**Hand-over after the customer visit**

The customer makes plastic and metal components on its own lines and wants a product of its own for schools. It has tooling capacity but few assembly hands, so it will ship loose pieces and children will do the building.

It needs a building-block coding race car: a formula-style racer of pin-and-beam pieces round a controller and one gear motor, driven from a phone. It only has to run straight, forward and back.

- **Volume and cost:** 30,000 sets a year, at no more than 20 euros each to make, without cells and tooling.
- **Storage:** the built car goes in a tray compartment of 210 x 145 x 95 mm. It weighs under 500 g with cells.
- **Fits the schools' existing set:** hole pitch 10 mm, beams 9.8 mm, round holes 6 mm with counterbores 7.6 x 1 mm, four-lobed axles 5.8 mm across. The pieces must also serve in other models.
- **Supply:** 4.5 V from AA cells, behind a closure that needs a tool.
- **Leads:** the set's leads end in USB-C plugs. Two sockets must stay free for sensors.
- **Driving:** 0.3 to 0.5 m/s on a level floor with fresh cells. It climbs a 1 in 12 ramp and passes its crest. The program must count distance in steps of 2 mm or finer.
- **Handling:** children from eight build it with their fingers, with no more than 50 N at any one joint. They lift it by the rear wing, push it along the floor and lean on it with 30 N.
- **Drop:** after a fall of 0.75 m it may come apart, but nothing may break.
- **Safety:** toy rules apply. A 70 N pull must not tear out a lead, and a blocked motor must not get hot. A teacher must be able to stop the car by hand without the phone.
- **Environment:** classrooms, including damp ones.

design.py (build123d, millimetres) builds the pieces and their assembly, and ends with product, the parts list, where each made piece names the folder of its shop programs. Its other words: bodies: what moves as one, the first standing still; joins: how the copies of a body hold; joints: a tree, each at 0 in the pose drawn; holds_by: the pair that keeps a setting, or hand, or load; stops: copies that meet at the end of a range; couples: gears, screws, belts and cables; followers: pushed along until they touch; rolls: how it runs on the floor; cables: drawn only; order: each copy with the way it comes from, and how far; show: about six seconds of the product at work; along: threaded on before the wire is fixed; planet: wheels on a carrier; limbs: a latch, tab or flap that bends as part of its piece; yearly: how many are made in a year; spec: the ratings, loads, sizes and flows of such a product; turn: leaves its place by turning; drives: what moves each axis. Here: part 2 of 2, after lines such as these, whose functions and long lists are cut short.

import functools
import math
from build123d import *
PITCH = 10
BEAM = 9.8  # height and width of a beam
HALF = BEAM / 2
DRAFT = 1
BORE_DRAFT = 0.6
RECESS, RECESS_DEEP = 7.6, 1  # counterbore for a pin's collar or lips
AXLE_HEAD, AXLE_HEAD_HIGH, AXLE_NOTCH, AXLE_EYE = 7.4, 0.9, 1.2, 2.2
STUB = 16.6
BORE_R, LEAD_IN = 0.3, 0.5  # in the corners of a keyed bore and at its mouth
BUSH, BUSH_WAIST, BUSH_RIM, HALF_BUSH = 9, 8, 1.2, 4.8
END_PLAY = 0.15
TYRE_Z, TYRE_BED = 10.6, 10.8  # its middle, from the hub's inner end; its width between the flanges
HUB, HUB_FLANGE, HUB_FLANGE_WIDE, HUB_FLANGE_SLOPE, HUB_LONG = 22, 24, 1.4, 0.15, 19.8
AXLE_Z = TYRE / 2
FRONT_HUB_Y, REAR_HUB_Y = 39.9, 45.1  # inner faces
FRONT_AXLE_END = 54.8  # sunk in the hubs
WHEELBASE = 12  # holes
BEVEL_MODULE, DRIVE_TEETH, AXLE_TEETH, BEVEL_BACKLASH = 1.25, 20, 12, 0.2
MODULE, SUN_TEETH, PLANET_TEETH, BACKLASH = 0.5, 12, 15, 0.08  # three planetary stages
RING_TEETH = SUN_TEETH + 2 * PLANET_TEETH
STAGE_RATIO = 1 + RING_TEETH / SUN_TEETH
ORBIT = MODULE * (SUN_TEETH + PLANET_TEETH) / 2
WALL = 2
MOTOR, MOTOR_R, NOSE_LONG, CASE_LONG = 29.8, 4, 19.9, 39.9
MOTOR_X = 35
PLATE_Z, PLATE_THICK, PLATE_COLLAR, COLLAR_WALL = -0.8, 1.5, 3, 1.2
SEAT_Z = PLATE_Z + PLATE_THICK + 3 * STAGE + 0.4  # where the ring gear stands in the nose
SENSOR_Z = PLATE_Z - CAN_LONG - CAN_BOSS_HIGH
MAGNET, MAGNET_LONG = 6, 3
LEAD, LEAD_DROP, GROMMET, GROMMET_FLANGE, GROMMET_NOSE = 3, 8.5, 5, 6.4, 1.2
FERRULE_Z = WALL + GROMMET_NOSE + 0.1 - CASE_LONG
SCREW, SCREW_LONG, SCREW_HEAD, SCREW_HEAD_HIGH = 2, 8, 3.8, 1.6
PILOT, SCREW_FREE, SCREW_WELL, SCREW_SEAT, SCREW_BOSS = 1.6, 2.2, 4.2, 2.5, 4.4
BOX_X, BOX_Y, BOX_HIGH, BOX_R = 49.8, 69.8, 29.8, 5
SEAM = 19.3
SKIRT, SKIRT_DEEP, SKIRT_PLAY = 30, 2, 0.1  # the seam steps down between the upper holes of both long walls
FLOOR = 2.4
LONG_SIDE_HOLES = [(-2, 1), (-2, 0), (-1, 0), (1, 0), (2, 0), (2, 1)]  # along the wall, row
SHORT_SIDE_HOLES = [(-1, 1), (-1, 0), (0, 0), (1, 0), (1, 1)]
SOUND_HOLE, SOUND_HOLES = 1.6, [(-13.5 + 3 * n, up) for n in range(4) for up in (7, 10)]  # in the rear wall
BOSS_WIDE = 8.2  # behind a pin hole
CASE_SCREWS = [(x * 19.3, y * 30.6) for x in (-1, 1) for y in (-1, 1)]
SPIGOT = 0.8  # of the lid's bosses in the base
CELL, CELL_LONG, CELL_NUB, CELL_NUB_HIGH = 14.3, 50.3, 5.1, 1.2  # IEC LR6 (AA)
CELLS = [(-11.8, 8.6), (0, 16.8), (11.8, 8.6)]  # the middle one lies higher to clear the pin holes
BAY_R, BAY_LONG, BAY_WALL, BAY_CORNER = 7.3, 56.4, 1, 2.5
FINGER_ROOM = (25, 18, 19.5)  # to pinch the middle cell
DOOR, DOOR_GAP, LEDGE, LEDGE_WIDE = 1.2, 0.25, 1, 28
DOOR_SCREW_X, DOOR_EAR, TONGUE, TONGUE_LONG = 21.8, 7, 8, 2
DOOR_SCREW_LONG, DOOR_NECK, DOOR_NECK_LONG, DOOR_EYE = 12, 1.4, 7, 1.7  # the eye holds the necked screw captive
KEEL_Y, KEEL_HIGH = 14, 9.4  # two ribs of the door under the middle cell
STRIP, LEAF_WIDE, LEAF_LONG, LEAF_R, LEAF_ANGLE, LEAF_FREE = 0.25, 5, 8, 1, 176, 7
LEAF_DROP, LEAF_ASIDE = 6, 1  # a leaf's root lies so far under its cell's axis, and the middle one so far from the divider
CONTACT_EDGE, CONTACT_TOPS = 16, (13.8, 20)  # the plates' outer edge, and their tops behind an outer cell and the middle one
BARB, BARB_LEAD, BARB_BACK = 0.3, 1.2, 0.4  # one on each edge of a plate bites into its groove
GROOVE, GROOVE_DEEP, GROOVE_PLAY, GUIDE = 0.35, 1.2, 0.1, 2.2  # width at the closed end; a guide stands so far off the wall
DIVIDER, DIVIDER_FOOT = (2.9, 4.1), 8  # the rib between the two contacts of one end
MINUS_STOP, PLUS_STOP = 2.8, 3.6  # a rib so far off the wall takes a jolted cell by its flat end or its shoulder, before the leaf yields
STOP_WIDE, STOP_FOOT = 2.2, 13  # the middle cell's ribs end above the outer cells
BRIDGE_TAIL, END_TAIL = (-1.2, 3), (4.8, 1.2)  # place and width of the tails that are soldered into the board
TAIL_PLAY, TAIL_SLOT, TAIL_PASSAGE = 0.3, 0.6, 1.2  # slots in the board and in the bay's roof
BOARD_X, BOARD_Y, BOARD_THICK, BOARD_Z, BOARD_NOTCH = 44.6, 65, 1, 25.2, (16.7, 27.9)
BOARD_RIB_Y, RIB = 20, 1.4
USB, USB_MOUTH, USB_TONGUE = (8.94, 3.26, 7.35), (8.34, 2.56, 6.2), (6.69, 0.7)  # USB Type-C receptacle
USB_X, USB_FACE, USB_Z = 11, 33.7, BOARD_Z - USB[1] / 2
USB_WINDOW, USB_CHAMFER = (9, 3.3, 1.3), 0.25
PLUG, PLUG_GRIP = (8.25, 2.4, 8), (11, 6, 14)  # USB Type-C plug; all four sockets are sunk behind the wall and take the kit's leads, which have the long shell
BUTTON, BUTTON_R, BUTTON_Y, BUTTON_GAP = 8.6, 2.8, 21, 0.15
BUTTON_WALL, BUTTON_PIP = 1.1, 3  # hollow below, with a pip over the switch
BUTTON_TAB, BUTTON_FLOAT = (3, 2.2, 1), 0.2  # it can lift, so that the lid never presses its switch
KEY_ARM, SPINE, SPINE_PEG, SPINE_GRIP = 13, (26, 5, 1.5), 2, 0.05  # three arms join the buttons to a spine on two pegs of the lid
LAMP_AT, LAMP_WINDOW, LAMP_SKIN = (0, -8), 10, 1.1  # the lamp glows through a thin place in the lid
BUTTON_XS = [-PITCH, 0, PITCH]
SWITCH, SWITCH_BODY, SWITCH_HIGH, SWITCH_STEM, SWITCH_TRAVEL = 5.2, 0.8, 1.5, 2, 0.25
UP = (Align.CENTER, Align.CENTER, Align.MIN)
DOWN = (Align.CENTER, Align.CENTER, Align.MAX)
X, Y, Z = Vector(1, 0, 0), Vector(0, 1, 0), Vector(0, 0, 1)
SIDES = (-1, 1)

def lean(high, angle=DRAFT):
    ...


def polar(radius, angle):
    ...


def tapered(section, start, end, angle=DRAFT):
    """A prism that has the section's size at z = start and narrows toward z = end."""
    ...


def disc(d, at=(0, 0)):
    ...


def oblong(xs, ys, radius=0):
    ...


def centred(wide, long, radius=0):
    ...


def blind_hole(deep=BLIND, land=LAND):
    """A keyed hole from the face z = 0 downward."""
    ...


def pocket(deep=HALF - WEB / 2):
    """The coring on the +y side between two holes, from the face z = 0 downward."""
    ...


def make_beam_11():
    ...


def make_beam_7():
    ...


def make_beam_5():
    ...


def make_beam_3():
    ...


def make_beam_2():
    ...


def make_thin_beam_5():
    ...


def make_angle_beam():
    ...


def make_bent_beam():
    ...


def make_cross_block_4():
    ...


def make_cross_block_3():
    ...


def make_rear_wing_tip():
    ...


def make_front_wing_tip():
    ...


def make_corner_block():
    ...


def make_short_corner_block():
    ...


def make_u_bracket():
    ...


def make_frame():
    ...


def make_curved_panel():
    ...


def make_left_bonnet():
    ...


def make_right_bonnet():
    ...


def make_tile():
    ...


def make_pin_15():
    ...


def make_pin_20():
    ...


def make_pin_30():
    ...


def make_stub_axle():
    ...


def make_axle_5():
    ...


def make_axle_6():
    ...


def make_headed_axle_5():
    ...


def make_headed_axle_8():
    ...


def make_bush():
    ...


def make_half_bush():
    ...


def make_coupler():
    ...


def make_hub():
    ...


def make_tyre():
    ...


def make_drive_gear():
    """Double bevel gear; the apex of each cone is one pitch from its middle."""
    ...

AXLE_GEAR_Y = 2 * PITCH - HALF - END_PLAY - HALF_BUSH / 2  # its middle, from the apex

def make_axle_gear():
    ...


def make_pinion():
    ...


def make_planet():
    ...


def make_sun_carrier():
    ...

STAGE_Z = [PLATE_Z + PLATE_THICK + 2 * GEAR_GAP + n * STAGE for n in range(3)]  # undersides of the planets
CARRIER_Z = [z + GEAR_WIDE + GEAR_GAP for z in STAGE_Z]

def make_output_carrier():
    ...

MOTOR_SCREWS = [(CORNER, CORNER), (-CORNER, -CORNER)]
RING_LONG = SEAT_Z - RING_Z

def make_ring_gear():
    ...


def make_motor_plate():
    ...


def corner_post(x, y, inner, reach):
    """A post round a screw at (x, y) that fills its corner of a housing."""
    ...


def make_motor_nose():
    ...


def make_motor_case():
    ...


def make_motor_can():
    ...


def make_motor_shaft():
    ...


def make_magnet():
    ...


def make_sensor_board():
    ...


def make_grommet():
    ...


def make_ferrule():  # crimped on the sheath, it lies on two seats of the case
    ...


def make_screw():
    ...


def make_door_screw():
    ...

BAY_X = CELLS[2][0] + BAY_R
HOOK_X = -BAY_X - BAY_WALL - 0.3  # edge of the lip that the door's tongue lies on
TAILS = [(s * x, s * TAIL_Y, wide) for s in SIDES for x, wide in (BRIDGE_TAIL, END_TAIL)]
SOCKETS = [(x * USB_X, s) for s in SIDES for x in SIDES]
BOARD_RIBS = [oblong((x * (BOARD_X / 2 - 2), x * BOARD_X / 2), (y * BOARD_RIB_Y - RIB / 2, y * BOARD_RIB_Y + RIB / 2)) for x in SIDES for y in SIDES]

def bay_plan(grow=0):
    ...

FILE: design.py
def bay(grow=0):
    """The room of the three cells, open below; grown, its wall."""
    radius = BAY_R + grow
    with BuildPart() as room:
        for x, z in CELLS:
            with BuildSketch(Plane.XZ):
                with BuildLine():
                    mouth = radius + lean(z, BORE_DRAFT)
                    ThreePointArc((x - radius, z), (x, z + radius), (x + radius, z))
                    Polyline((x + radius, z), (x + mouth, 0), (x - mouth, 0), (x - radius, z))
                make_face()
            extrude(amount=BOX_Y / 2, both=True)
        wide, long, high = FINGER_ROOM
        add(tapered(centred(wide + 2 * grow, long + 2 * grow, 2 + grow), 0, high + grow, BORE_DRAFT))
        add(tapered(bay_plan(grow), 0, BOX_HIGH, BORE_DRAFT), mode=Mode.INTERSECT)
    return room.part


def cell_stop(xs, proud, top, foot):
    """A rib on a guide at the bay's +y end, with a ramp at its foot for the cell's way in."""
    with BuildPart() as rib:
        add(tapered(oblong(xs, (BAY_LONG / 2 - proud, BAY_LONG / 2 - GUIDE / 2)), top, foot, BORE_DRAFT))
        chamfer(rib.edges().group_by(Axis.Z)[0].sort_by(Axis.Y)[0], proud - GUIDE)
    return rib.part


def contact_guides(outer_stop, middle_stop):
    """At the bay's +y end: a guide in each corner and the divider, with grooves that the contacts slide up to their ends, and a stop for each cell."""
    def groove(xs, top):
        wall = BAY_LONG / 2 - lean(top, BORE_DRAFT)
        return tapered(oblong(xs, (wall - GROOVE, wall + 1)), top, 0, -BORE_DRAFT)

    low, high = CONTACT_TOPS
    along, edge, foot = (BAY_LONG / 2 - GUIDE, BAY_LONG / 2 + BAY_WALL / 4), CONTACT_EDGE + GROOVE_PLAY, DOOR + 0.6
    inner, divider_side = edge - GROOVE_DEEP, DIVIDER[1] + GROOVE_DEEP
    with BuildPart() as guides:
        add([tapered(oblong((s * inner, s * BAY_X), along), high, foot, BORE_DRAFT) for s in SIDES])
        add([cell_stop((s * inner, s * (inner + STOP_WIDE)), outer_stop, high, foot) for s in SIDES])
        add(groove((-edge, edge), low), mode=Mode.SUBTRACT)
        with BuildPart():
            add(tapered(oblong((DIVIDER[0] - GROOVE_DEEP, divider_side), along), BOARD_Z, DIVIDER_FOOT, BORE_DRAFT))
            add(cell_stop((divider_side - STOP_WIDE, divider_side), middle_stop, BOARD_Z, STOP_FOOT))
            add([groove((0, DIVIDER[0]), high), groove((DIVIDER[1], PITCH), BOARD_Z)], mode=Mode.SUBTRACT)
        add(bay(BAY_WALL / 2), mode=Mode.INTERSECT)
    return guides.part


def skirts(play=0):
    """Where the lid's long walls reach down into the base's."""
    half, deep = SKIRT / 2 + play, SKIRT_DEEP + play
    with BuildPart() as tongues:
        with BuildSketch(*[Plane.YZ.offset(s * (BOX_X - WALL) / 2) for s in SIDES]):
            Polygon((-half, SEAM), (SKIRT_DEEP - half, SEAM - deep), (half - SKIRT_DEEP, SEAM - deep), (half, SEAM), align=None)
        extrude(amount=WALL / 2 + play, both=True)
    return tongues.part


def walls():
    """Each side wall's face, at the lower row of holes, with its holes."""
    return [(Plane(out * size / 2 + Z * HALF, x_dir=Z.cross(out), z_dir=out), holes)
            for way, size, holes in ((X, BOX_X, LONG_SIDE_HOLES), (Y, BOX_Y, SHORT_SIDE_HOLES)) for out in (way, -way)]


def hook_notch():
    return tapered(oblong((HOOK_X, 1 - BAY_X), (-TONGUE / 2 - 0.3, TONGUE / 2 + 0.3)), 0, FLOOR + 0.5)


def hook_window():
    return tapered(oblong((HOOK_X - TONGUE_LONG - 0.3, HOOK_X), (-TONGUE / 2 - 0.3, TONGUE / 2 + 0.3)), DOOR - 0.1, FLOOR + 0.5, -DRAFT)


def tail_passages():
    with BuildPart() as passages:
        for x, y, wide in TAILS:
            with Locations((x, y - math.copysign(TAIL_PASSAGE / 2 - STRIP / 2, y), BOARD_Z)):
                Box(wide + 2 * TAIL_PLAY, TAIL_PASSAGE, PITCH)
    return passages.part


def make_controller_base():
    half, low, high = BOSS_WIDE / 2, HALF + BOSS_WIDE / 2, HALF + PITCH + BOSS_WIDE / 2
    long_wall, short_wall = (BAY_X + 0.2, BOX_X / 2 - WALL + 0.5), (BAY_LONG / 2 + 0.5, BOX_Y / 2 - WALL + 0.5)
    with BuildPart() as base:
        add(tapered(centred(BOX_X, BOX_Y, BOX_R), SEAM, 0, BORE_DRAFT))
        chamfer(base.edges().group_by(Axis.Z)[0], 0.15)
        add(tapered(centred(BOX_X - 2 * WALL, BOX_Y - 2 * WALL, BOX_R - WALL), SEAM, FLOOR, BORE_DRAFT), mode=Mode.SUBTRACT)
        add(bay(BAY_WALL))  # everything inside
        bosses = []
        for s in SIDES:
            across, along = [s * v for v in long_wall], [s * v for v in short_wall]
            bosses.append((oblong((-PITCH, PITCH), along), low))
            for t in SIDES:
                bosses += [(oblong(across, (t * (PITCH - half), t * 2 * PITCH)), low),
                           (oblong(across, (t * (2 * PITCH - half), t * (2 * PITCH + half))), high),
                           (oblong((t * (PITCH - half), t * (PITCH + half)), along), high)]
        bosses += [(corner_post(x, y, SCREW_WELL / 2 + 1, (4.2, 2.9)), SEAM) for x, y in CASE_SCREWS]
        bosses.append((oblong(long_wall, (-SCREW_BOSS / 2, SCREW_BOSS / 2)), DOOR_SCREW_LONG + 2))
        bosses.append((oblong((BAY_X, BOX_X / 2 - 1), (-DOOR_EAR / 2 - 1.2, DOOR_EAR / 2 + 1.2)), WALL + 1.2))
        add([tapered(section, top, FLOOR - 0.1, -BORE_DRAFT) for section, top in bosses])
        add([tapered(rib, BOARD_Z, high - 0.1, -DRAFT) for rib in BOARD_RIBS])
        add([bay(), skirts(SKIRT_PLAY)], mode=Mode.SUBTRACT)
        add(contact_guides(PLUS_STOP, MINUS_STOP))
        add(contact_guides(MINUS_STOP, PLUS_STOP), rotation=(0, 0, 180))
        for wall, holes in walls():
            with Locations(wall):
                with Locations(*[(along * PITCH, row * PITCH) for along, row in holes]):
                    add(blind_hole(), mode=Mode.SUBTRACT)
                with Locations(*[Pos(along * PITCH, PITCH / 2) * Rot(0, 0, 90 * way) for along, row in holes if row for way in SIDES]):
                    add(pocket(RECESS_DEEP), mode=Mode.SUBTRACT)
                if wall.z_dir == X:
                    with Locations(*SOUND_HOLES):
                        Cylinder(SOUND_HOLE / 2, 2 * WALL + 1, mode=Mode.SUBTRACT)
        seat = SEAM - SPIGOT - SCREW_SEAT
        for x, y in CASE_SCREWS:
            add(tapered(disc(SCREW_WELL, (x, y)), seat, 0, -BORE_DRAFT), mode=Mode.SUBTRACT)
            with Locations((x, y, SEAM)):
                Cylinder((SCREW_BOSS - 0.4) / 2, 2 * SPIGOT, mode=Mode.SUBTRACT)
                Cylinder(SCREW_FREE / 2, SEAM, mode=Mode.SUBTRACT)
        Box(LEDGE_WIDE, BAY_LONG + 2 * LEDGE, DOOR, align=UP, mode=Mode.SUBTRACT)
        with Locations((DOOR_SCREW_X, 0, 0)):
            Box(PITCH, DOOR_EAR, WALL, align=UP, mode=Mode.SUBTRACT)
            add([tapered(disc(SCREW_FREE), DOOR_NECK_LONG, 0, -BORE_DRAFT), tapered(disc(PILOT), DOOR_SCREW_LONG + 0.8, 0, -BORE_DRAFT)], mode=Mode.SUBTRACT)
        add([hook_notch(), hook_window(), tail_passages()], mode=Mode.SUBTRACT)
    return base.part


BUTTON_Z = BOARD_Z + BOARD_THICK + SWITCH_HIGH
TAB_Z = BOX_HIGH - WALL - BUTTON_FLOAT - BUTTON_Z
SPINE_Y = -KEY_ARM - SPINE[1] / 2
PEG_XS = [s * PITCH / 2 for s in SIDES]


def usb_windows(side):
    return [Plane((x * USB_X, side * BOX_Y / 2, USB_Z), x_dir=X, z_dir=Y * side) for x in SIDES]


def make_controller_lid():
    ceiling = BOX_HIGH - WALL
    window = centred(BUTTON + 2 * BUTTON_GAP, BUTTON + 2 * BUTTON_GAP, BUTTON_R + BUTTON_GAP)
    with BuildPart() as lid:
        add(tapered(centred(BOX_X, BOX_Y, BOX_R), SEAM, BOX_HIGH, BORE_DRAFT))
        fillet(lid.edges().group_by(Axis.Z)[-1], 1)
        add(tapered(centred(BOX_X - 2 * WALL, BOX_Y - 2 * WALL, BOX_R - WALL), SEAM, ceiling, BORE_DRAFT), mode=Mode.SUBTRACT)
        add(skirts())
        for x, y in CASE_SCREWS:
            add(tapered(corner_post(x, y, SCREW_BOSS / 2, (4.2, 2.9)), SEAM, ceiling + 0.1, -BORE_DRAFT))
            add(tapered(disc(SCREW_BOSS - 0.6, (x, y)), SEAM, SEAM - SPIGOT, 3 * DRAFT))
            add(tapered(disc(PILOT + 0.05, (x, y)), SEAM - SPIGOT, ceiling, BORE_DRAFT), mode=Mode.SUBTRACT)
        with Locations(*[(x * BOARD_X / 2, y * BOARD_RIB_Y, BOARD_Z + BOARD_THICK) for x in SIDES for y in SIDES]):
            Box(3, RIB, WALL, align=UP)  # clamps the board
        add(tapered(disc(LAMP_WINDOW, LAMP_AT), ceiling, BOX_HIGH - LAMP_SKIN, 60), mode=Mode.SUBTRACT)
        for x, s in SOCKETS:
            channel = oblong((x - USB[0] / 2 - 0.4, x + USB[0] / 2 + 0.4), (s * (BOX_Y / 2 - WALL - 1), s * (USB_FACE + 0.15)))
            add(tapered(channel, SEAM, BOARD_Z + 0.5, BORE_DRAFT), mode=Mode.SUBTRACT)
        with Locations(*usb_windows(-1), *usb_windows(1)):
            add([tapered(centred(*USB_WINDOW), -WALL, 0, -BORE_DRAFT), tapered(centred(*USB_WINDOW), -USB_CHAMFER, 0, -45)], mode=Mode.SUBTRACT)
        with Locations(*[(x, BUTTON_Y, 0) for x in BUTTON_XS]):  # with a lead-in from below
            add([tapered(window, BOX_HIGH, ceiling, -BORE_DRAFT), tapered(window, ceiling + LEAD_IN, ceiling, -20)], mode=Mode.SUBTRACT)
        with BuildPart() as pegs:
            with Locations(*[(x, BUTTON_Y + SPINE_Y, ceiling) for x in PEG_XS]):
                Cylinder((SPINE_PEG + SPINE_GRIP) / 2, SPINE[2], align=DOWN)
            chamfer(pegs.edges().group_by(Axis.Z)[0], 0.3)
    return lid.part


def make_key_strip():
    """The three buttons in one moulding; its origin lies under the middle one."""
    wide, long, thick = BUTTON_TAB
    under, high, spine_top = BUTTON / 2 - BUTTON_WALL, BOX_HIGH - BUTTON_FLOAT / 2 - BUTTON_Z, TAB_Z + BUTTON_FLOAT
    with BuildPart() as strip:
        with BuildSketch():
            with Locations(*[(x, 0) for x in BUTTON_XS]):
                RectangleRounded(BUTTON, BUTTON, BUTTON_R)
        extrude(amount=high)
        fillet(strip.edges().group_by(Axis.Z)[-1], 0.4)
        with BuildSketch():
            with Locations(*[(x, 0) for x in BUTTON_XS]):
                RectangleRounded(BUTTON - 2 * BUTTON_WALL, BUTTON - 2 * BUTTON_WALL, BUTTON_R - BUTTON_WALL)
                Circle(BUTTON_PIP / 2, mode=Mode.SUBTRACT)
        extrude(amount=high - BUTTON_WALL, mode=Mode.SUBTRACT)
        for x in BUTTON_XS:  # an arm on one side and a tab on the other keep each under the lid
            for s, end in ((-1, KEY_ARM), (1, under + long)):
                extrude(Pos(x, 0, TAB_Z) * oblong((-wide / 2, wide / 2), (s * under, s * end)), thick, dir=-Z)
                extrude(Pos(x, 0, TAB_Z) * oblong((-wide / 2, wide / 2), (s * under, s * BUTTON / 2)), -TAB_Z, dir=Z)
        extrude(Pos(0, SPINE_Y, spine_top) * centred(*SPINE[:2], 1), -SPINE[2])
        with Locations(*[(x, SPINE_Y, spine_top) for x in PEG_XS]):
            Cylinder(SPINE_PEG / 2, SPINE[2], align=DOWN, mode=Mode.SUBTRACT)
    return strip.part


def make_battery_door():
    with BuildPart() as door:
        with BuildSketch():
            add(bay_plan(-DOOR_GAP))
            Rectangle(2 * (BAY_X - DOOR_GAP), BAY_LONG, mode=Mode.INTERSECT)
            Rectangle(LEDGE_WIDE - 2 * DOOR_GAP, BAY_LONG + 2 * (LEDGE - DOOR_GAP))
        extrude(amount=DOOR)
        ear = DOOR_EAR / 2 - DOOR_GAP
        extrude(oblong((BAY_X - 2 * DOOR_GAP, BOX_X / 2 - 0.3), (-ear, ear)), WALL)
        with BuildSketch(Plane.XZ):
            root, tip = 0.5 - BAY_X, HOOK_X - TONGUE_LONG + 0.2
            Polygon((HOOK_X + 0.2, 0), (root, 0), (root, DOOR + 0.6), (root - 0.6, FLOOR - 0.1), (tip, FLOOR - 0.1), (tip, DOOR), (HOOK_X + 0.2, DOOR), align=None)
        extrude(amount=TONGUE / 2, both=True)
        with BuildPart():
            add([tapered(oblong((-5, 5), (s * KEEL_Y - RIB / 2, s * KEEL_Y + RIB / 2)), DOOR, KEEL_HIGH) for s in SIDES])
            with BuildSketch(Plane.XZ):
                Polygon((-4.6, 0), (4.6, 0), (3.4, KEEL_HIGH), (-3.4, KEEL_HIGH), align=None)
            extrude(amount=BAY_LONG / 2, both=True, mode=Mode.INTERSECT)
        with Locations(Plane((DOOR_SCREW_X, 0, 0), z_dir=-Z)):
            CounterSinkHole(DOOR_EYE / 2, SCREW, counter_sink_angle=90)
    return door.part


def contact_plate(bridge):
    """The flat back of a cell contact, and where each leaf starts; y is the controller's z."""
    (outer_x, outer_z), (_, middle_z) = CELLS[0 if bridge else 2], CELLS[1]
    low, high = CONTACT_TOPS
    roots = [(outer_x, outer_z - LEAF_DROP)] + [(-LEAF_ASIDE, middle_z - LEAF_DROP)] * bridge
    tail_x, wide = BRIDGE_TAIL if bridge else END_TAIL
    if bridge:
        step, inner = -LEAF_ASIDE - LEAF_WIDE / 2 - 1, DIVIDER[0] - GROOVE_PLAY
        fields = [oblong((-CONTACT_EDGE, step), (roots[0][1], low)), oblong((step - 1, inner), (roots[1][1], high))]
        barbs = [(-CONTACT_EDGE, -1, low), (inner, 1, high)]
    else:
        inner = DIVIDER[1] + GROOVE_PLAY
        fields = [oblong((inner, CONTACT_EDGE), (roots[0][1], low))]
        barbs = [(inner, -1, low), (CONTACT_EDGE, 1, low)]
    with BuildSketch() as plate:
        add([*fields, oblong((tail_x - wide / 2, tail_x + wide / 2), (low - 1, BOARD_Z + BOARD_THICK + 0.4))])
        for x, way, top in barbs:
            tip = top - 1 - BARB_LEAD
            Polygon([(x, tip - BARB_BACK), (x + way * BARB, tip), (x, tip + BARB_LEAD)][::way], align=None)
    return plate.sketch, roots


def contact(bridge):
    plate, roots = contact_plate(bridge)
    turn = math.radians(LEAF_ANGLE)
    with BuildPart() as strip:
        extrude(plate, STRIP)
        for x, y in roots:  # each leaf is folded up and leans toward its cell
            with BuildSketch(Plane((x, y, STRIP + LEAF_R), x_dir=Y, z_dir=X)):
                with BuildLine():
                    arcs = [CenterArc((0, 0), radius, -90, -LEAF_ANGLE) for radius in (LEAF_R, LEAF_R + STRIP)]
                    run = Vector(-math.cos(turn), math.sin(turn)) * LEAF_LONG
                    Polyline(arcs[0] @ 1, arcs[0] @ 1 + run, arcs[1] @ 1 + run, arcs[1] @ 1)
                    Line(arcs[0] @ 0, arcs[1] @ 0)
                make_face()
            extrude(amount=LEAF_WIDE / 2, both=True)
    return strip.part


def make_bridge_contact():
    return contact(True)


def make_end_contact():
    return contact(False)


def board_outline():
    with BuildSketch() as outline:
        Rectangle(BOARD_X, BOARD_Y)
        for x in SIDES:
            for y in SIDES:
                add(oblong((x * BOARD_NOTCH[0], x * BOARD_X), (y * BOARD_NOTCH[1], y * BOARD_Y), 2), mode=Mode.SUBTRACT)
    return outline.sketch


def make_main_board():  # it hangs with its sockets downward
    with BuildPart() as board:
        extrude(board_outline(), BOARD_THICK)
        with BuildSketch():
            for x, y, wide in TAILS:
                with Locations((-x, y)):
                    SlotOverall(wide + TAIL_PLAY, TAIL_SLOT)
        extrude(amount=BOARD_THICK, mode=Mode.SUBTRACT)
    return board.part


def make_cell():
    with BuildPart() as cell:
        Cylinder(CELL / 2, CELL_LONG - CELL_NUB_HIGH, align=UP)
        chamfer(cell.edges().filter_by(GeomType.CIRCLE), 0.45)
        Cylinder(CELL_NUB / 2, CELL_LONG, align=UP)
    return cell.part


def make_socket():
    with BuildPart() as socket:
        with BuildSketch():
            RectangleRounded(USB[0], USB[1], 1.3)
        extrude(amount=-USB[2])
        with BuildSketch():
            RectangleRounded(USB_MOUTH[0], USB_MOUTH[1], 1.1)
        extrude(amount=-USB_MOUTH[2], mode=Mode.SUBTRACT)
        with Locations((0, 0, -1.5)):
            Box(*USB_TONGUE, USB_MOUTH[2] - 1, align=DOWN)
    return socket.part


def make_plug():
    wide, high, long = PLUG_GRIP
    with BuildPart() as plug:
        with BuildSketch():
            RectangleRounded(wide, high, 2)
        extrude(amount=long - 4)
        fillet(plug.edges().group_by(Axis.Z)[-1], 1)
        with Locations((0, 0, long - 4)):
            Cone(LEAD / 2 + 1, LEAD / 2 + 0.4, 4, align=UP)
        with BuildSketch():
            RectangleRounded(PLUG[0], PLUG[1], 1.05)
            Rectangle(USB_TONGUE[0] + 0.06, USB_TONGUE[1] - 0.04, mode=Mode.SUBTRACT)
        extrude(amount=-PLUG[2])
    return plug.part


def make_switch_body():
    with BuildPart() as body:
        Box(SWITCH, SWITCH, SWITCH_BODY, align=UP)
        with Locations((0, 0, SWITCH_BODY - 0.25 - SWITCH_TRAVEL)):
            Cylinder(SWITCH_STEM / 2 + 0.03, SWITCH_BODY, align=UP, mode=Mode.SUBTRACT)
    return body.part


def make_switch_stem():
    with BuildPart() as stem:
        with Locations((0, 0, SWITCH_HIGH)):
            Cylinder(SWITCH_STEM / 2, SWITCH_HIGH - SWITCH_BODY + 0.25, align=DOWN)
    return stem.part


# ---- Where everything stands; grid places count holes from the front axle
def spot(x, y, z):
    return Vector(x * PITCH, y * PITCH, AXLE_Z + z * PITCH)


def at(x, y, z, along=X, holes=Z):
    return Plane(spot(x, y, z), x_dir=along, z_dir=holes).location


def pointing(x, y, z, way):
    return at(x, y, z, Z if way.X else X, way)


def on_axle(x, y, way=Y):
    """A place on the axle in row x, y millimetres from the middle."""
    return pointing(x, y / PITCH, 0, way)


def hub_places():
    return [on_axle(x, s * y, Y * s) for x, y in ((0, FRONT_HUB_Y), (WHEELBASE, REAR_HUB_Y)) for s in SIDES]


MOTOR_AT = at(MOTOR_X / PITCH, 0, 0, Z, -X)
BOX_AT = Pos(spot(11, 0, 1) - Z * HALF)
RAIL_OUT = 2 * PITCH + HALF + END_PLAY
PLANETS = [(stage, Pos(*polar(ORBIT, math.radians(turn)), z) * Rot(0, 0, turn)) for stage, z in enumerate(STAGE_Z) for turn in (0, 120, 240)]
CONTACT_PLACES = [BOX_AT * Plane(Y * s * BAY_LONG / 2, x_dir=X * s, z_dir=-Y * s).location * Rot(BORE_DRAFT, 0, 0) for s in SIDES]  # flat on the bay's ends
KEYS_AT = BOX_AT * Pos(0, BUTTON_Y, BUTTON_Z)
PLUG_AT = BOX_AT * Plane((USB_X, USB_FACE - USB_MOUTH[2] + PLUG[2], USB_Z), x_dir=X, z_dir=Y).location


def of(piece, side, first=1):
    """The left or right copy of a pair."""
    return f"{piece}-{first + (side > 0)}"


def side_pins(s):
    """Each pin of one side: its length, the place of its collar, the way of its longer end, and the copies on it from the other end on."""
    rail, upright, front, rear = of("Beam 11", s), of("Beam 3", s), of("Angle beam", s), of("Angle beam", s, 3)
    inner, under, outer = of("Cross block 4", s), of("Cross block 4", s, 3), of("Cross block 4", s, 5)
    bent, corner, foot, tip = of("Bent beam", s), of("Corner block", s), of("Short corner block", s), of("Rear wing tip", s)
    out, base = Y * s, "Controller base-1"
    return {
        "low beam": (15, (8.5, 2 * s, 1), -X, [base, "Beam 5-3"]),
        "high beam": (15, (8.5, 2 * s, 2), -X, [base, "Beam 5-4"]),
        "frame": (30, (7.5, s, 2), -X, ["Beam 5-4", "Beam 5-5", "Frame-1"]),
        "frame side": (30, (3, 2.5 * s, 2), -out, [front, "Frame-1", inner]),
        "bracket foot": (15, (13.5, 2 * s, 1), X, [base, foot]),
        "bracket": (15, (14, 2 * s, 2.5), Z, [foot, "U bracket-1"]),
        "upright low": (20, (1, 2.5 * s, 0), out, [rail, upright]),
        "upright high": (20, (1, 2.5 * s, 2), out, ["Frame-1", upright]),
        "angle corner": (20, (3, 2.5 * s, 0), out, [rail, front]),
        "angle arm": (20, (6, 2.5 * s, 0), out, [rail, front]),
        "angle post": (20, (3, 2.5 * s, 1), out, [under, front]),
        "splice front": (30, (8, 2.5 * s, 0), out, [rail, of("Beam 5", s), rear]),
        "splice rear": (30, (10, 2.5 * s, 0), out, [rail, of("Beam 5", s), rear]),
        "box low": (15, (12, 3.5 * s, 1), out, [base, rear]),
        "box high": (15, (12, 3.5 * s, 2), out, [base, rear]),
        "motor front": (15, (4, 1.5 * s, 0), out, ["Motor case-1", rail]),
        "motor rear": (15, (7, 1.5 * s, 0), out, ["Motor case-1", rail]),
        "nose": (15, (-0.5, s, 2), X, ["Curved panel-1", "Frame-1"]),
        "front wing": (15, (-3, s, 0.5), -Z, ["Curved panel-1", "Beam 11-3"]),
        "front tip": (20, (-3, 5 * s, 0.5), Z, ["Beam 11-3", of("Front wing tip", s)]),
        "bonnet": (15, (2, s, 2.5), -Z, ["Left bonnet-1" if s < 0 else "Right bonnet-1", inner]),
        "deck": (20, (12.5, s, 4), X, ["Beam 3-3", corner]),
        "canopy": (15, (10, 2.5 * s, 4), out, ["Curved panel-2", bent]),
        "bent beam": (20, (11, 2.5 * s, 4), out, [corner, bent]),
        "side block": (20, (13, 3.5 * s, 4), out, [bent, outer]),
        "rear tip outer": (20, (15, 5 * s, 5.5), Z, ["Beam 11-4", tip]),
        "rear tip inner": (30, (15, 4 * s, 4.5), Z, [outer, "Beam 11-4", tip]),
    }


MIDDLE_PINS = {
    "frame core": (30, (4, 0.5, 2), -Y, ["Cross block 4-2", "Beam 2-1", "Cross block 4-1"]),
    "stripe": (30, (5, 0.5, 3), -Y, ["Right bonnet-1", "Beam 7-1", "Left bonnet-1"]),
    "tile": (30, (6, -1.5, 3), Y, ["Cross block 3-1", "Left bonnet-1", "Tile-1"]),
    "cockpit": (20, (6, 1.5, 3), Y, ["Right bonnet-1", "Cross block 3-2"]),
    "intake rear": (20, (11.5, 0, 4), X, ["Corner block-3", "Beam 3-3"]),
    "intake": (15, (10, 0, 4.5), Z, ["Curved panel-2", "Corner block-3"]),
}
PINS = {(role, s): row for s, rows in ((-1, side_pins(-1)), (1, side_pins(1)), (0, MIDDLE_PINS)) for role, row in rows.items()}
PIN_NAMES = {key: f"Pin {size}-{n}" for size in (15, 20, 30) for n, key in enumerate((key for key in PINS if PINS[key][0] == size), 1)}


def pin_places(size):
    return [pointing(*place, way) for long, place, way, _ in PINS.values() if long == size]


if __name__ == "__main__":
    beam_11, beam_5, beam_3, angle_beam, bent_beam = make_beam_11(), make_beam_5(), make_beam_3(), make_angle_beam(), make_bent_beam()
    block_4, block_3, corner, short_corner = make_cross_block_4(), make_cross_block_3(), make_corner_block(), make_short_corner_block()
    front_tip, rear_tip, panel = make_front_wing_tip(), make_rear_wing_tip(), make_curved_panel()
    pin_15, pin_20, pin_30, stub, headed_5 = make_pin_15(), make_pin_20(), make_pin_30(), make_stub_axle(), make_headed_axle_5()
    full_bush, half_bush, hub, tyre = make_bush(), make_half_bush(), make_hub(), make_tyre()
    planet, sun_carrier, screw, cell, socket = make_planet(), make_sun_carrier(), make_screw(), make_cell(), make_socket()
    bridge, end_contact, switch, stem = make_bridge_contact(), make_end_contact(), make_switch_body(), make_switch_stem()
    rear_end = REAR_HUB_Y + HUB_LONG - RECESS_DEEP + AXLE_HEAD_HIGH
    strut_top = 5 * PITCH + HALF + 0.1 + HALF_BUSH - RECESS_DEEP + AXLE_HEAD_HIGH

    assembly = Compound(children=[
        *[at(0, 2 * s, 0, X, Y) * beam_11 for s in SIDES],  # Beam 11
        at(-3, -5, 0, Y) * beam_11,  # Beam 11-3
        at(15, -5, 5, Y) * beam_11,  # Beam 11-4
        at(-1, 0, 3, X, Y) * make_beam_7(),  # Beam 7-1
        *[at(8, 3 * s, 0, X, Y) * beam_5 for s in SIDES],  # Beam 5
        *[at(x, -2, z, Y, X) * beam_5 for x, z in ((8, 1), (8, 2), (7, 2))],  # Beam 5
        *[at(1, 3 * s, 0, Z, Y) * beam_3 for s in SIDES],  # Beam 3
        at(12, -1, 4, Y, X) * beam_3,  # Beam 3-3
        at(3, 0, 2, X, Y) * make_beam_2(),  # Beam 2-1
        at(15, -2, 5, Y) * Pos(0, 0, HALF + 0.1 + HALF_BUSH / 2) * make_thin_beam_5(),  # Thin beam 5-1
        *[at(3, 3 * s, 0, X, -Y) * angle_beam for s in SIDES],  # Angle beam
        *[at(WHEELBASE, 4 * s, 0, -X, Y) * angle_beam for s in SIDES],  # Angle beam
        *[at(8, 3 * s, 4, X, Y) * bent_beam for s in SIDES],  # Bent beam
        at(3, 0, 2) * make_frame(),  # Frame-1
        *[at(1, s, 2) * block_4 for s in SIDES],  # Cross block 4
        *[at(6, 2 * s, 1, -X) * block_4 for s in SIDES],  # Cross block 4
        *[at(15, 4 * s, 4, -X) * block_4 for s in SIDES],  # Cross block 4
        *[at(7, 2 * s, 3, -X) * block_3 for s in SIDES],  # Cross block 3
        *[at(13, 2 * s, 4, -X, Z * s) * corner for s in SIDES],  # Corner block
        at(11, 0, 5, -X, -Y) * corner,  # Corner block-3
        *[at(14, 2 * s, 2, -Z, -Y) * short_corner for s in SIDES],  # Short corner block
        at(14, 0, 3, -Y) * make_u_bracket(),  # U bracket-1
        *[at(-3, 3 * s, 1, Y * s) * front_tip for s in SIDES],  # Front wing tip
        *[at(15, 5 * s, 6, -X, Z * s) * rear_tip for s in SIDES],  # Rear wing tip
        *[at(x, 0, z) * panel for x, z in ((-1, 2), (10, 4))],  # Curved panel
        at(5, -1, 3) * make_left_bonnet(),  # Left bonnet-1
        at(5, 1, 3) * make_right_bonnet(),  # Right bonnet-1
        at(6, 0, 3) * make_tile(),  # Tile-1
        *[place * pin_15 for place in pin_places(15)],  # Pin 15
        *[place * pin_20 for place in pin_places(20)],  # Pin 20
        *[place * pin_30 for place in pin_places(30)],  # Pin 30
        *[pointing(-3, 2.5 * s, 1, Y * s) * Pos(0, 0, STUB / 2) * stub for s in SIDES],  # Stub axle
        pointing(1, 0, 0, -X) * Pos(0, 0, HALF) * stub,  # Stub axle-3
        on_axle(0, -FRONT_AXLE_END, -Y) * make_axle_6(),  # Axle 6-1

        on_axle(0, FRONT_AXLE_END) * make_axle_5(),  # Axle 5-1
        *[at(15, 2 * s, 0) * Pos(0, 0, strut_top) * headed_5 for s in SIDES],  # Headed axle 5
        on_axle(WHEELBASE, -rear_end, -Y) * headed_5,  # Headed axle 5-3
        on_axle(WHEELBASE, rear_end) * make_headed_axle_8(),  # Headed axle 8-1
        *[on_axle(0, s * (RAIL_OUT + HALF)) * full_bush for s in SIDES],  # Bush
        *[on_axle(WHEELBASE, s * (3 * PITCH - BEAM - END_PLAY)) * full_bush for s in SIDES],  # Bush
        *[at(15, 2 * s, 4) * full_bush for s in SIDES],  # Bush
        *[on_axle(0, s * (FRONT_HUB_Y - 0.1 - HALF_BUSH / 2)) * half_bush for s in SIDES],  # Half bush
        *[at(15, 2 * s, 2) * Pos(0, 0, -HALF - HALF_BUSH / 2) * half_bush for s in SIDES],  # Half bush
        on_axle(0, HALF_BUSH + 0.1 - AXLE_GEAR_Y) * half_bush,  # Half bush-5
        on_axle(0, PITCH / 2) * make_coupler(),  # Coupler-1
        on_axle(0, -AXLE_GEAR_Y) * make_axle_gear(),  # Axle gear-1
        pointing(1, 0, 0, -X) * Rot(0, 0, 180 / DRIVE_TEETH) * make_drive_gear(),  # Drive gear-1
        *[place * hub for place in hub_places()],  # Hub
        *[place * Pos(0, 0, TYRE_Z) * tyre for place in hub_places()],  # Tyre
        MOTOR_AT * make_motor_nose(),  # Motor nose-1
        MOTOR_AT * make_motor_case(),  # Motor case-1
        MOTOR_AT * Pos(0, 0, SEAT_Z - RING_LONG / 2) * make_ring_gear(),  # Ring gear-1
        MOTOR_AT * Pos(0, 0, CARRIER_Z[2]) * make_output_carrier(),  # Output carrier-1
        *[MOTOR_AT * Pos(0, 0, z) * sun_carrier for z in CARRIER_Z[:2]],  # Sun carrier
        *[MOTOR_AT * place * planet for _, place in PLANETS],  # Planet
        MOTOR_AT * Pos(0, 0, STAGE_Z[0]) * make_pinion(),  # Pinion-1
        MOTOR_AT * Pos(0, 0, PLATE_Z) * make_motor_plate(),  # Motor plate-1
        MOTOR_AT * Pos(0, 0, PLATE_Z) * make_motor_can(),  # Motor can-1
        MOTOR_AT * Pos(0, 0, PLATE_Z) * make_motor_shaft(),  # Motor shaft-1
        MOTOR_AT * Pos(0, 0, SENSOR_Z) * Rot(180, 0, 0) * make_sensor_board(),  # Sensor board-1
        MOTOR_AT * Pos(0, 0, SENSOR_Z - BOARD_THICK - 0.4 - MAGNET_LONG) * make_magnet(),  # Magnet-1
        MOTOR_AT * Pos(-LEAD_DROP, 0, -CASE_LONG) * make_grommet(),  # Grommet-1
        MOTOR_AT * Pos(-LEAD_DROP, 0, FERRULE_Z) * make_ferrule(),  # Ferrule-1
        *[MOTOR_AT * Pos(x, y, -SCREW_SEAT) * Rot(180, 0, 0) * screw for x, y in MOTOR_SCREWS],  # Screw
        BOX_AT * make_controller_base(),  # Controller base-1
        BOX_AT * make_controller_lid(),  # Controller lid-1
        BOX_AT * make_battery_door(),  # Battery door-1
        BOX_AT * Pos(DOOR_SCREW_X, 0, 0) * Rot(180, 0, 0) * make_door_screw(),  # Door screw-1
        *[BOX_AT * Pos(x, y, SEAM - SPIGOT - SCREW_SEAT) * Rot(180, 0, 0) * screw for x, y in CASE_SCREWS],  # Screw
        *[BOX_AT * Pos(x, 0, z) * Rot(90 if x == 0 else -90, 0, 0) * Pos(0, 0, -CELL_LONG / 2) * cell for x, z in CELLS],  # Cell
        *[place * bridge for place in CONTACT_PLACES],  # Bridge contact
        *[place * end_contact for place in CONTACT_PLACES],  # End contact
        BOX_AT * Pos(0, 0, BOARD_Z + BOARD_THICK) * Rot(0, 180, 0) * make_main_board(),  # Main board-1
        *[BOX_AT * Plane((x, s * USB_FACE, USB_Z), x_dir=X, z_dir=Y * s).location * socket for x, s in SOCKETS],  # Socket
        *[BOX_AT * Pos(x, BUTTON_Y, BOARD_Z + BOARD_THICK) * switch for x in BUTTON_XS],  # Switch
        *[BOX_AT * Pos(x, BUTTON_Y, BOARD_Z + BOARD_THICK) * stem for x in BUTTON_XS],  # Switch stem
        KEYS_AT * make_key_strip(),  # Key strip-1
        PLUG_AT * make_plug(),  # Plug-1
    ])


# ---- The product
WHITE, TURQUOISE, YELLOW, GREY, DARK, BLACK = "#f4f4f4 plastic", "#00aee0 plastic", "#e2b400 plastic", "#8c8c92 plastic", "#4a4a54 plastic", "#1c1c1e plastic"
POM = "acetal (POM)"
MADE = [
    ("ABS", WHITE, ["Beam 11", "Beam 7", "Thin beam 5", "Angle beam", "Curved panel", "Hub", "Motor case", "Motor plate", "Controller lid"]),
    ("ABS", TURQUOISE, ["Beam 5", "Beam 3", "Beam 2", "Bent beam", "Frame", "Cross block 4", "Cross block 3", "Corner block", "Short corner block", "U bracket",
                        "Front wing tip", "Rear wing tip", "Left bonnet", "Right bonnet", "Tile", "Motor nose", "Controller base", "Battery door", "Key strip"]),
    ("ABS", YELLOW, ["Bush", "Half bush"]),  # they hold by grip alone, so they must not swell in damp air
    ("ABS", DARK, ["Coupler"]),
    ("PA6", GREY, ["Pin 15", "Pin 20", "Pin 30"]),
    ("PA6", BLACK, ["Drive gear"]),
    ("PA6", WHITE, ["Planet"]),
    (POM, DARK, ["Stub axle", "Axle 5", "Axle 6", "Headed axle 5", "Headed axle 8"]),
    (POM, YELLOW, ["Axle gear"]),
    (POM, WHITE, ["Ring gear", "Pinion", "Sun carrier", "Output carrier"]),
    ("TPE", "#d4d4d6 plastic", ["Tyre"]),
    ("spring steel", "nickel", ["Bridge contact", "End contact"]),
    ("FR4", "green plastic", ["Main board", "Sensor board"]),
]
CAN_MOTOR = "small brushed DC motor 130 with a flat on its shaft and a rear shaft, 4.5 V, 11500 rpm, 1.2 A at stall"
TACT_SWITCH = "tactile switch 5.2 x 5.2 x 1.5, surface mount, 1.6 N"
pieces = {name: {"folder": name.lower().replace(" ", "_"), "material": material, "finish": finish} for material, finish, names in MADE for name in names}
pieces["Bridge contact"]["flexible"] = pieces["End contact"]["flexible"] = True
pieces |= {
    "Motor can": {"bought": CAN_MOTOR, "material": "steel", "finish": "zinc steel", "grams": 16.6},
    "Motor shaft": {"bought": CAN_MOTOR, "material": "steel", "finish": "steel", "grams": 1},
    "Magnet": {"bought": "ring magnet 6 x 2 x 3, magnetised across, neodymium", "material": "neodymium magnet", "finish": "nickel", "grams": 0.57},
    "Grommet": {"bought": "grommet for a 3 mm lead in a 5 mm hole", "material": "rubber", "finish": WHITE, "grams": 0.1},
    "Ferrule": {"bought": "flat crimp stop 10 x 4.6 x 3 for a 3 mm lead", "material": "aluminium", "finish": "aluminium", "grams": 0.3},
    "Plug": {"bought": "USB-C plug with the long 8 mm shell, moulded on a six-core lead of 3 mm, 3 A", "material": "pvc", "finish": WHITE, "grams": 4},
    "Socket": {"bought": "USB-C socket, 16 pins, surface mount, 3 A", "material": "stainless steel 304", "finish": "nickel", "inside": BLACK, "grams": 0.5},
    "Switch": {"bought": TACT_SWITCH, "material": "pa6", "finish": BLACK, "grams": 0.06},
    "Switch stem": {"bought": TACT_SWITCH, "material": "brass", "finish": "brass", "grams": 0.01},
    "Cell": {"bought": "CELL AA", "grams": 23},
    "Screw": {"bought": "TAPPING 2x8"},
    "Door screw": {"bought": "captive countersunk tapping screw 2 x 12 for plastics, necked", "material": "steel", "finish": "zinc steel", "grams": 0.18,
                   "threads": [{"male": True, "d": SCREW, "pitch": -0.9, "from": [0, 0, -DOOR_NECK_LONG], "to": [0, 0, -DOOR_SCREW_LONG]}]},
}


def copies(piece, *numbers):
    return [f"{piece}-{n}" for n in numbers]


def pins(*roles, side=None):
    return [name for (role, s), name in PIN_NAMES.items() if role in roles and side in (None, s)]


def put(names, way=None, travel=PITCH + 2):
    names = [names] if isinstance(names, str) else names
    return {"put": names} if way is None else {"put": names, "from": list(way), "travel": travel}


def hinge(name, on, place, axis):
    return {"name": name, "type": "hinge", "on": on, "moves": name, "at": list(place), "axis": list(axis)}


def wheel_group(n, s):
    return {"group": f"wheel {n}", "steps": [put(f"Hub-{n}"), put(f"Tyre-{n}", Y * s, HUB_LONG)]}


def rail_group(s):
    out, n = Y * s, 1 + (s > 0)
    front_axle, rear_axle = ("Axle 6-1", "Headed axle 5-3") if s < 0 else ("Axle 5-1", "Headed axle 8-1")
    inboard = [put("Axle gear-1", -out, 22), put("Half bush-5", -out, 17)] if s < 0 else [put("Coupler-1", -out)]
    return {"group": f"rail {n}", "steps": [
        put(of("Beam 11", s)),
        put(pins("upright low", "angle corner", "angle arm", "splice front", "splice rear", side=s), out),
        put(pins("motor front", "motor rear", side=s), -out),
        put(of("Beam 3", s), out), put(of("Angle beam", s), out), put(of("Beam 5", s), out, 22), put(of("Angle beam", s, 3), out),
        put(pins("upright high", "angle post", "box low", "box high", side=s), -out),
        put(of("Cross block 4", s, 3), -out),
        put(front_axle, out, 32), *inboard,
        put(of("Bush", s), out, 32), put(of("Half bush", s), out, 22), put(f"@wheel {n}", out, 17),
        {"group": f"rear wheel {n}", "steps": [put(f"@wheel {n + 2}"), put(rear_axle, out, 82)]},
        put(f"@rear wheel {n}", out, 62), put(of("Bush", s, 3), -out, 42)]}


CARRIERS = ["first carrier", "second carrier", "motor output"]
SUNS = ["Pinion-1", "Sun carrier-1", "Sun carrier-2"]
PLANET_COPIES = [copies("Planet", *range(3 * stage + 1, 3 * stage + 4)) for stage in range(3)]
BUTTONS = ["front button", "middle button", "rear button"]
SWITCHES = ["front switch", "middle switch", "rear switch"]
KEY_SWING = round(math.degrees(SWITCH_TRAVEL / (KEY_ARM + SWITCH_STEM / 2)), 1)
CONTACTS = copies("Bridge contact", 1, 2) + copies("End contact", 1, 2)
RATIO = STAGE_RATIO ** 3 * AXLE_TEETH / DRIVE_TEETH  # 54.7 turns of the rotor to one of the wheels
LEAD_Z, PLUG_END = AXLE_Z - LEAD_DROP, (PLUG_AT * Pos(0, 0, PLUG_GRIP[2])).position

product = {
    "name": "Building-block coding race car",
    "yearly": 30000,
    "pieces": pieces,
    "bodies": {
        "chassis": ["Frame-1"],
        "front axle": ["Axle 6-1", "Axle 5-1", "Coupler-1", "Axle gear-1", *copies("Bush", 1, 2), *copies("Half bush", 1, 2, 5), *copies("Hub", 1, 2), *copies("Tyre", 1, 2)],
        "left rear wheel": ["Headed axle 5-3", "Bush-3", "Hub-3", "Tyre-3"],
        "right rear wheel": ["Headed axle 8-1", "Bush-4", "Hub-4", "Tyre-4"],
        "motor output": ["Output carrier-1", "Stub axle-3", "Drive gear-1"],
        "second carrier": ["Sun carrier-2"],
        "first carrier": ["Sun carrier-1"],
        "rotor": ["Motor shaft-1", "Pinion-1", "Magnet-1"],
        **{f"planet {n}": [f"Planet-{n}"] for n in range(1, len(PLANETS) + 1)},
        **{name: [f"Switch stem-{n}"] for n, name in enumerate(SWITCHES, 1)},
    },
    "joins": [
        *[[PIN_NAMES[key], copy, "press" if size == 15 and k == 0 else "snap"] for key, (size, _, _, held) in PINS.items() for k, copy in enumerate(held)],
        *[[axle_copy, copy, "press"] for axle_copy, held in {
            "Axle 6-1": ["Hub-1", "Half bush-1", "Bush-1", "Axle gear-1", "Half bush-5", "Coupler-1"],
            "Axle 5-1": ["Hub-2", "Half bush-2", "Bush-2", "Coupler-1"],
            "Headed axle 5-1": ["Bush-5", "Half bush-3"],
            "Headed axle 5-2": ["Bush-6", "Half bush-4"],
            "Headed axle 5-3": ["Hub-3", "Bush-3"],
            "Headed axle 8-1": ["Hub-4", "Bush-4"],
            "Stub axle-3": ["Output carrier-1", "Drive gear-1"]}.items() for copy in held],
        *[[f"Tyre-{n}", f"Hub-{n}", "press"] for n in range(1, 5)],  # stretched 3% between the flanges, and drawn at its free size
        ["Pinion-1", "Motor shaft-1", "press"], ["Magnet-1", "Motor shaft-1", "glue"], ["Motor can-1", "Motor plate-1", "press"],
        ["Sensor board-1", "Motor can-1", "solder"], ["Grommet-1", "Motor case-1", "snap"],
        ["Key strip-1", "Controller lid-1", "press"], *[[copy, "Controller base-1", "press"] for copy in CONTACTS],
        ["Plug-1", "Socket-4", "press"],  # the plug's own springs hold it, and it pulls out by hand
        *[[copy, "Main board-1", "solder"] for copy in CONTACTS + copies("Socket", 1, 2, 3, 4) + copies("Switch", 1, 2, 3)],
    ],
    "joints": [
        hinge("front axle", "chassis", spot(0, 0, 0), -Y),
        hinge("left rear wheel", "chassis", spot(WHEELBASE, -3.5, 0), -Y),
        hinge("right rear wheel", "chassis", spot(WHEELBASE, 3.5, 0), -Y),
        *[hinge(name, "chassis", (MOTOR_AT * Pos(0, 0, z)).position, -X) for name, z in zip(["rotor", *CARRIERS], [PLATE_Z, *CARRIER_Z])],
        *[hinge(f"planet {n}", CARRIERS[stage], (MOTOR_AT * place).position, -X) for n, (stage, place) in enumerate(PLANETS, 1)],
        *[{"name": name, "type": "slide", "on": "chassis", "moves": name, "at": list((KEYS_AT * Pos(x, 0, 0)).position), "axis": [0, 0, -1],
           "range": [0, SWITCH_TRAVEL], "holds_by": [f"Switch-{n}", f"Switch stem-{n}"]} for n, (name, x) in enumerate(zip(SWITCHES, BUTTON_XS), 1)],
    ],
    "limbs": [{"name": name, "of": "Key strip-1", "box": [[x - PITCH / 2, -KEY_ARM, -WALL], [x + PITCH / 2, PITCH, HALF]],
               "at": list((KEYS_AT * Pos(x, -KEY_ARM, TAB_Z - BUTTON_TAB[2] / 2)).position), "axis": [-1, 0, 0],
               "range": [0, KEY_SWING]} for name, x in zip(BUTTONS, BUTTON_XS)],
    "followers": [{"joint": name, "between": [f"Switch stem-{n}", button], "toward": -1} for n, (name, button) in enumerate(zip(SWITCHES, BUTTONS), 1)],
    "stops": [{"joint": name, "at": SWITCH_TRAVEL, "between": [f"Switch stem-{n}", f"Switch-{n}"]} for n, name in enumerate(SWITCHES, 1)],
    "couples": [
        {"follows": "motor output", "drive": "front axle", "ratio": AXLE_TEETH / DRIVE_TEETH, "between": ["Drive gear-1", "Axle gear-1"]},
        *[{"follows": ["rotor", *CARRIERS][stage], "drive": CARRIERS[stage], "ratio": STAGE_RATIO, "between": [SUNS[stage], PLANET_COPIES[stage][0]], "planet": True} for stage in (2, 1, 0)],
        *[{"follows": f"planet {n}", "drive": CARRIERS[stage], "ratio": -RING_TEETH / PLANET_TEETH, "between": [f"Planet-{n}", "Ring gear-1"], "planet": True} for n, (stage, _) in enumerate(PLANETS, 1)],
    ],
    # Behind cells, fuses, switch, diode and bridge (0.3 V, 2.3 ohms) the motor runs free at 10100 rpm (0.39 m/s) and stalls at 0.69 A and 2.35 mN m; the gears pass on 55% of it.
    # Rolling takes 0.006 N m, and the tyres slip at about 0.03.
    "drives": [{"joint": "front axle", "by": ["Motor can-1", "Motor shaft-1"], "rated": 0.018, "peak": 0.07, "speed": round(10100 * 6 / RATIO), "brake": False}],
    "rolls": {"along": [-1, 0, 0], "driven_by": "front axle",
              "wheels": [["front axle", "Tyre-1"], ["front axle", "Tyre-2"], ["left rear wheel", "Tyre-3"], ["right rear wheel", "Tyre-4"]]},
    # Supply: three AA cells, 4.5 V, through the end contacts, a 1.1 A resettable fuse, the power MOSFET and a Schottky diode to VM (4.2 V, 0.7 A with the motor stalled).
    # Pushed by hand, the motor makes 9.3 V for each m/s; a suppressor holds VM under 13 V, and bridge, regulator and capacitors bear 18, 16 and 25.
    # Logic: 3.3 V, 20 mA and 50 more while it sounds, from the regulator on VM, for the Bluetooth module, lamp and sounder.
    # Ports: 3 V, 7 mA, from the logic rail through a MOSFET that the idle module turns off, and diodes that keep a charger's 5 V in the socket it came by.
    # Motor: the first bridge of the DRV8847 on VM, limited to 1 A; it reaches the motor by the VBUS (3 A) and CC (1.25 A) contacts of the rear right socket
    # and two cores of the lead. Shorting them brakes. A resettable fuse in the motor holds 0.25 A and trips by 0.5, so a blocked motor takes under 1 W and stays under 75 C.
    # Encoder: two Hall latches on the sensor board; supply (SBU), ground and both signals (D+, D-) take the other four cores. The plug works alike either way up.
    # Stop: the middle button works a latch that opens the power MOSFET, whatever the program does; the outer two are inputs of the module.
    # The canopy covers the buttons and lifts off once its two half bushes are slid off. Left on, the idle module draws 30 uA and waits for the phone.
    # With the canopy on, pulling the motor's plug cuts the drive; so does the module's watchdog, since the bridge sleeps unless it is held awake.
    "cables": [{"d": LEAD, "cores": 6, "finish": WHITE, "through": [["chassis", list(point), list(way)] for point, way in (
        ((MOTOR_X - SENSOR_Z + BOARD_THICK, 0, LEAD_Z), X), ((78, 0, LEAD_Z), X), ((88, 10, LEAD_Z), Y), ((88, 42, LEAD_Z), Y), ((88, 52, LEAD_Z + 10), Z),
        ((97, 56, PLUG_END.Z - 9), (0.7, 0.2, 0.7)), ((PLUG_END.X - 10, 59, PLUG_END.Z), X), (PLUG_END, -Y))]}],
    # The lead is not among the steps: it is threaded through grommet and ferrule and soldered before the motor is shut
    # The side rails lie under the battery door. To change cells, canopy, plug and rear wheels with their angle beams come off, and the controller draws back off its pins.
    "order": [
        {"group": "motor core", "steps": [
            put(["Motor can-1", "Motor shaft-1"]), put("Motor plate-1", -X, 14), put("Pinion-1", -X), put("Sensor board-1", X), put("Magnet-1", X)]},
        {"group": "motor case", "steps": [put("Motor case-1"), put("Grommet-1", X), put("Ferrule-1", -X, 42)]},
        {"group": "motor", "steps": [
            put("Motor nose-1"), put("Ring gear-1", X, 16), put("Output carrier-1", X, 22), put(PLANET_COPIES[2], X, 16),
            put("Sun carrier-2", X, 16), put(PLANET_COPIES[1], X), put("Sun carrier-1", X), put(PLANET_COPIES[0], X),
            put("@motor core", X), put("@motor case", X, 36), put(copies("Screw", 1, 2), X, 48), put("Stub axle-3", -X), put("Drive gear-1", -X)]},
        {"group": "board", "steps": [
            put("Main board-1"), put(copies("Socket", 1, 2, 3, 4), -Z, 5),
            *[put([f"Switch-{n}", f"Switch stem-{n}"], Z, 5) for n in (1, 2, 3)]]},
        {"group": "frame", "steps": [
            {"group": "frame core", "steps": [put("Cross block 4-2"), put(pins("frame core"), -Y), put("Beam 2-1", -Y, 22), put("Cross block 4-1", -Y)]},
            put("Frame-1"), put("@frame core", Z), *[put(pins("frame side", side=s), Y * s, 22) for s in SIDES], put(pins("bonnet"), Z)]},
        *[wheel_group(n, s) for n, s in enumerate(SIDES * 2, 1)],
        *[rail_group(s) for s in SIDES],
        {"group": "nose", "steps": [
            put("Curved panel-1"), *[put(of(piece, s), Y * s) for s in SIDES for piece in ("Stub axle", "Front wing tip")],
            put(pins("front wing", "front tip"), -Z), put("Beam 11-3", -Z), put(pins("nose"), X)]},
        {"group": "bonnet", "steps": [
            put("Right bonnet-1"), put(pins("stripe"), -Y), put("Beam 7-1", -Y, 22), put("Left bonnet-1", -Y), put("Tile-1", Z), put(pins("tile"), -Y, 22),
            put(pins("cockpit"), Y), *[put(of("Cross block 3", s), Y * s) for s in SIDES]]},
        {"group": "canopy", "steps": [
            put("Beam 3-3"), put(pins("deck"), X), put(copies("Corner block", 1, 2), X), put(pins("intake rear"), -X), put("Corner block-3", -X),
            put(pins("intake"), -Z), put("Curved panel-2", -Z, 16),
            *[put(names, Y * s) for s in SIDES for names in (pins("canopy", "bent beam", side=s), of("Bent beam", s), pins("side block", side=s), of("Cross block 4", s, 5))],
            put(pins("rear tip inner"), Z), put("Beam 11-4", Z, 22), put(pins("rear tip outer"), Z), put(copies("Rear wing tip", 1, 2), Z),
            put("Thin beam 5-1", Z), put(copies("Headed axle 5", 1, 2), Z, 52), put(copies("Bush", 5, 6), -Z, 37)]},
        {"group": "lid", "steps": [put("Controller lid-1"), put("Key strip-1", -Z)]},
        put("Controller base-1"), put(CONTACTS, -Z, 28), put("@board", Z), put("@lid", Z),
        put(copies("Screw", 3, 4, 5, 6), -Z, 26), put("Cell-2", -Z, 26), put(copies("Cell", 1, 3), -Z, 18),
        {"put": ["Battery door-1"], "turn": {"at": list((BOX_AT * Pos(HOOK_X, 0, DOOR)).position), "axis": [0, 1, 0], "angle": 20}, "from": [0.94, 0, -0.34], "travel": 22},
        put("Door screw-1", -Z, 14),
        put(pins("low beam", "high beam"), -X), put("Beam 5-3", -X), put("Beam 5-4", -X), put(pins("frame"), -X), put("Beam 5-5", -X, 22), put("@frame", -X),
        put(pins("bracket foot"), X), put(copies("Short corner block", 1, 2), X), put(pins("bracket"), Z), put("U bracket-1", Z),
        put("@rail 1", -Y, 52), put("@motor", Y, 52), put("@rail 2", Y, 62),
        put("@nose", -X, 14), put("@bonnet", Z, 14), put("@canopy", Z, 30), put(copies("Half bush", 3, 4), -Z), put("Plug-1", Y),
    ],
    "show": [
        {"light": True, "seconds": 0.5},
        {"move": {"front axle": 720}, "seconds": 2.2},
        {"move": {"front axle": -360}, "seconds": 2.4},
        {"move": {"front axle": 0}, "seconds": 1},
    ],
    "spec": {"size": [190, 127, None], "grams": 380, "volts": 4.5},
}
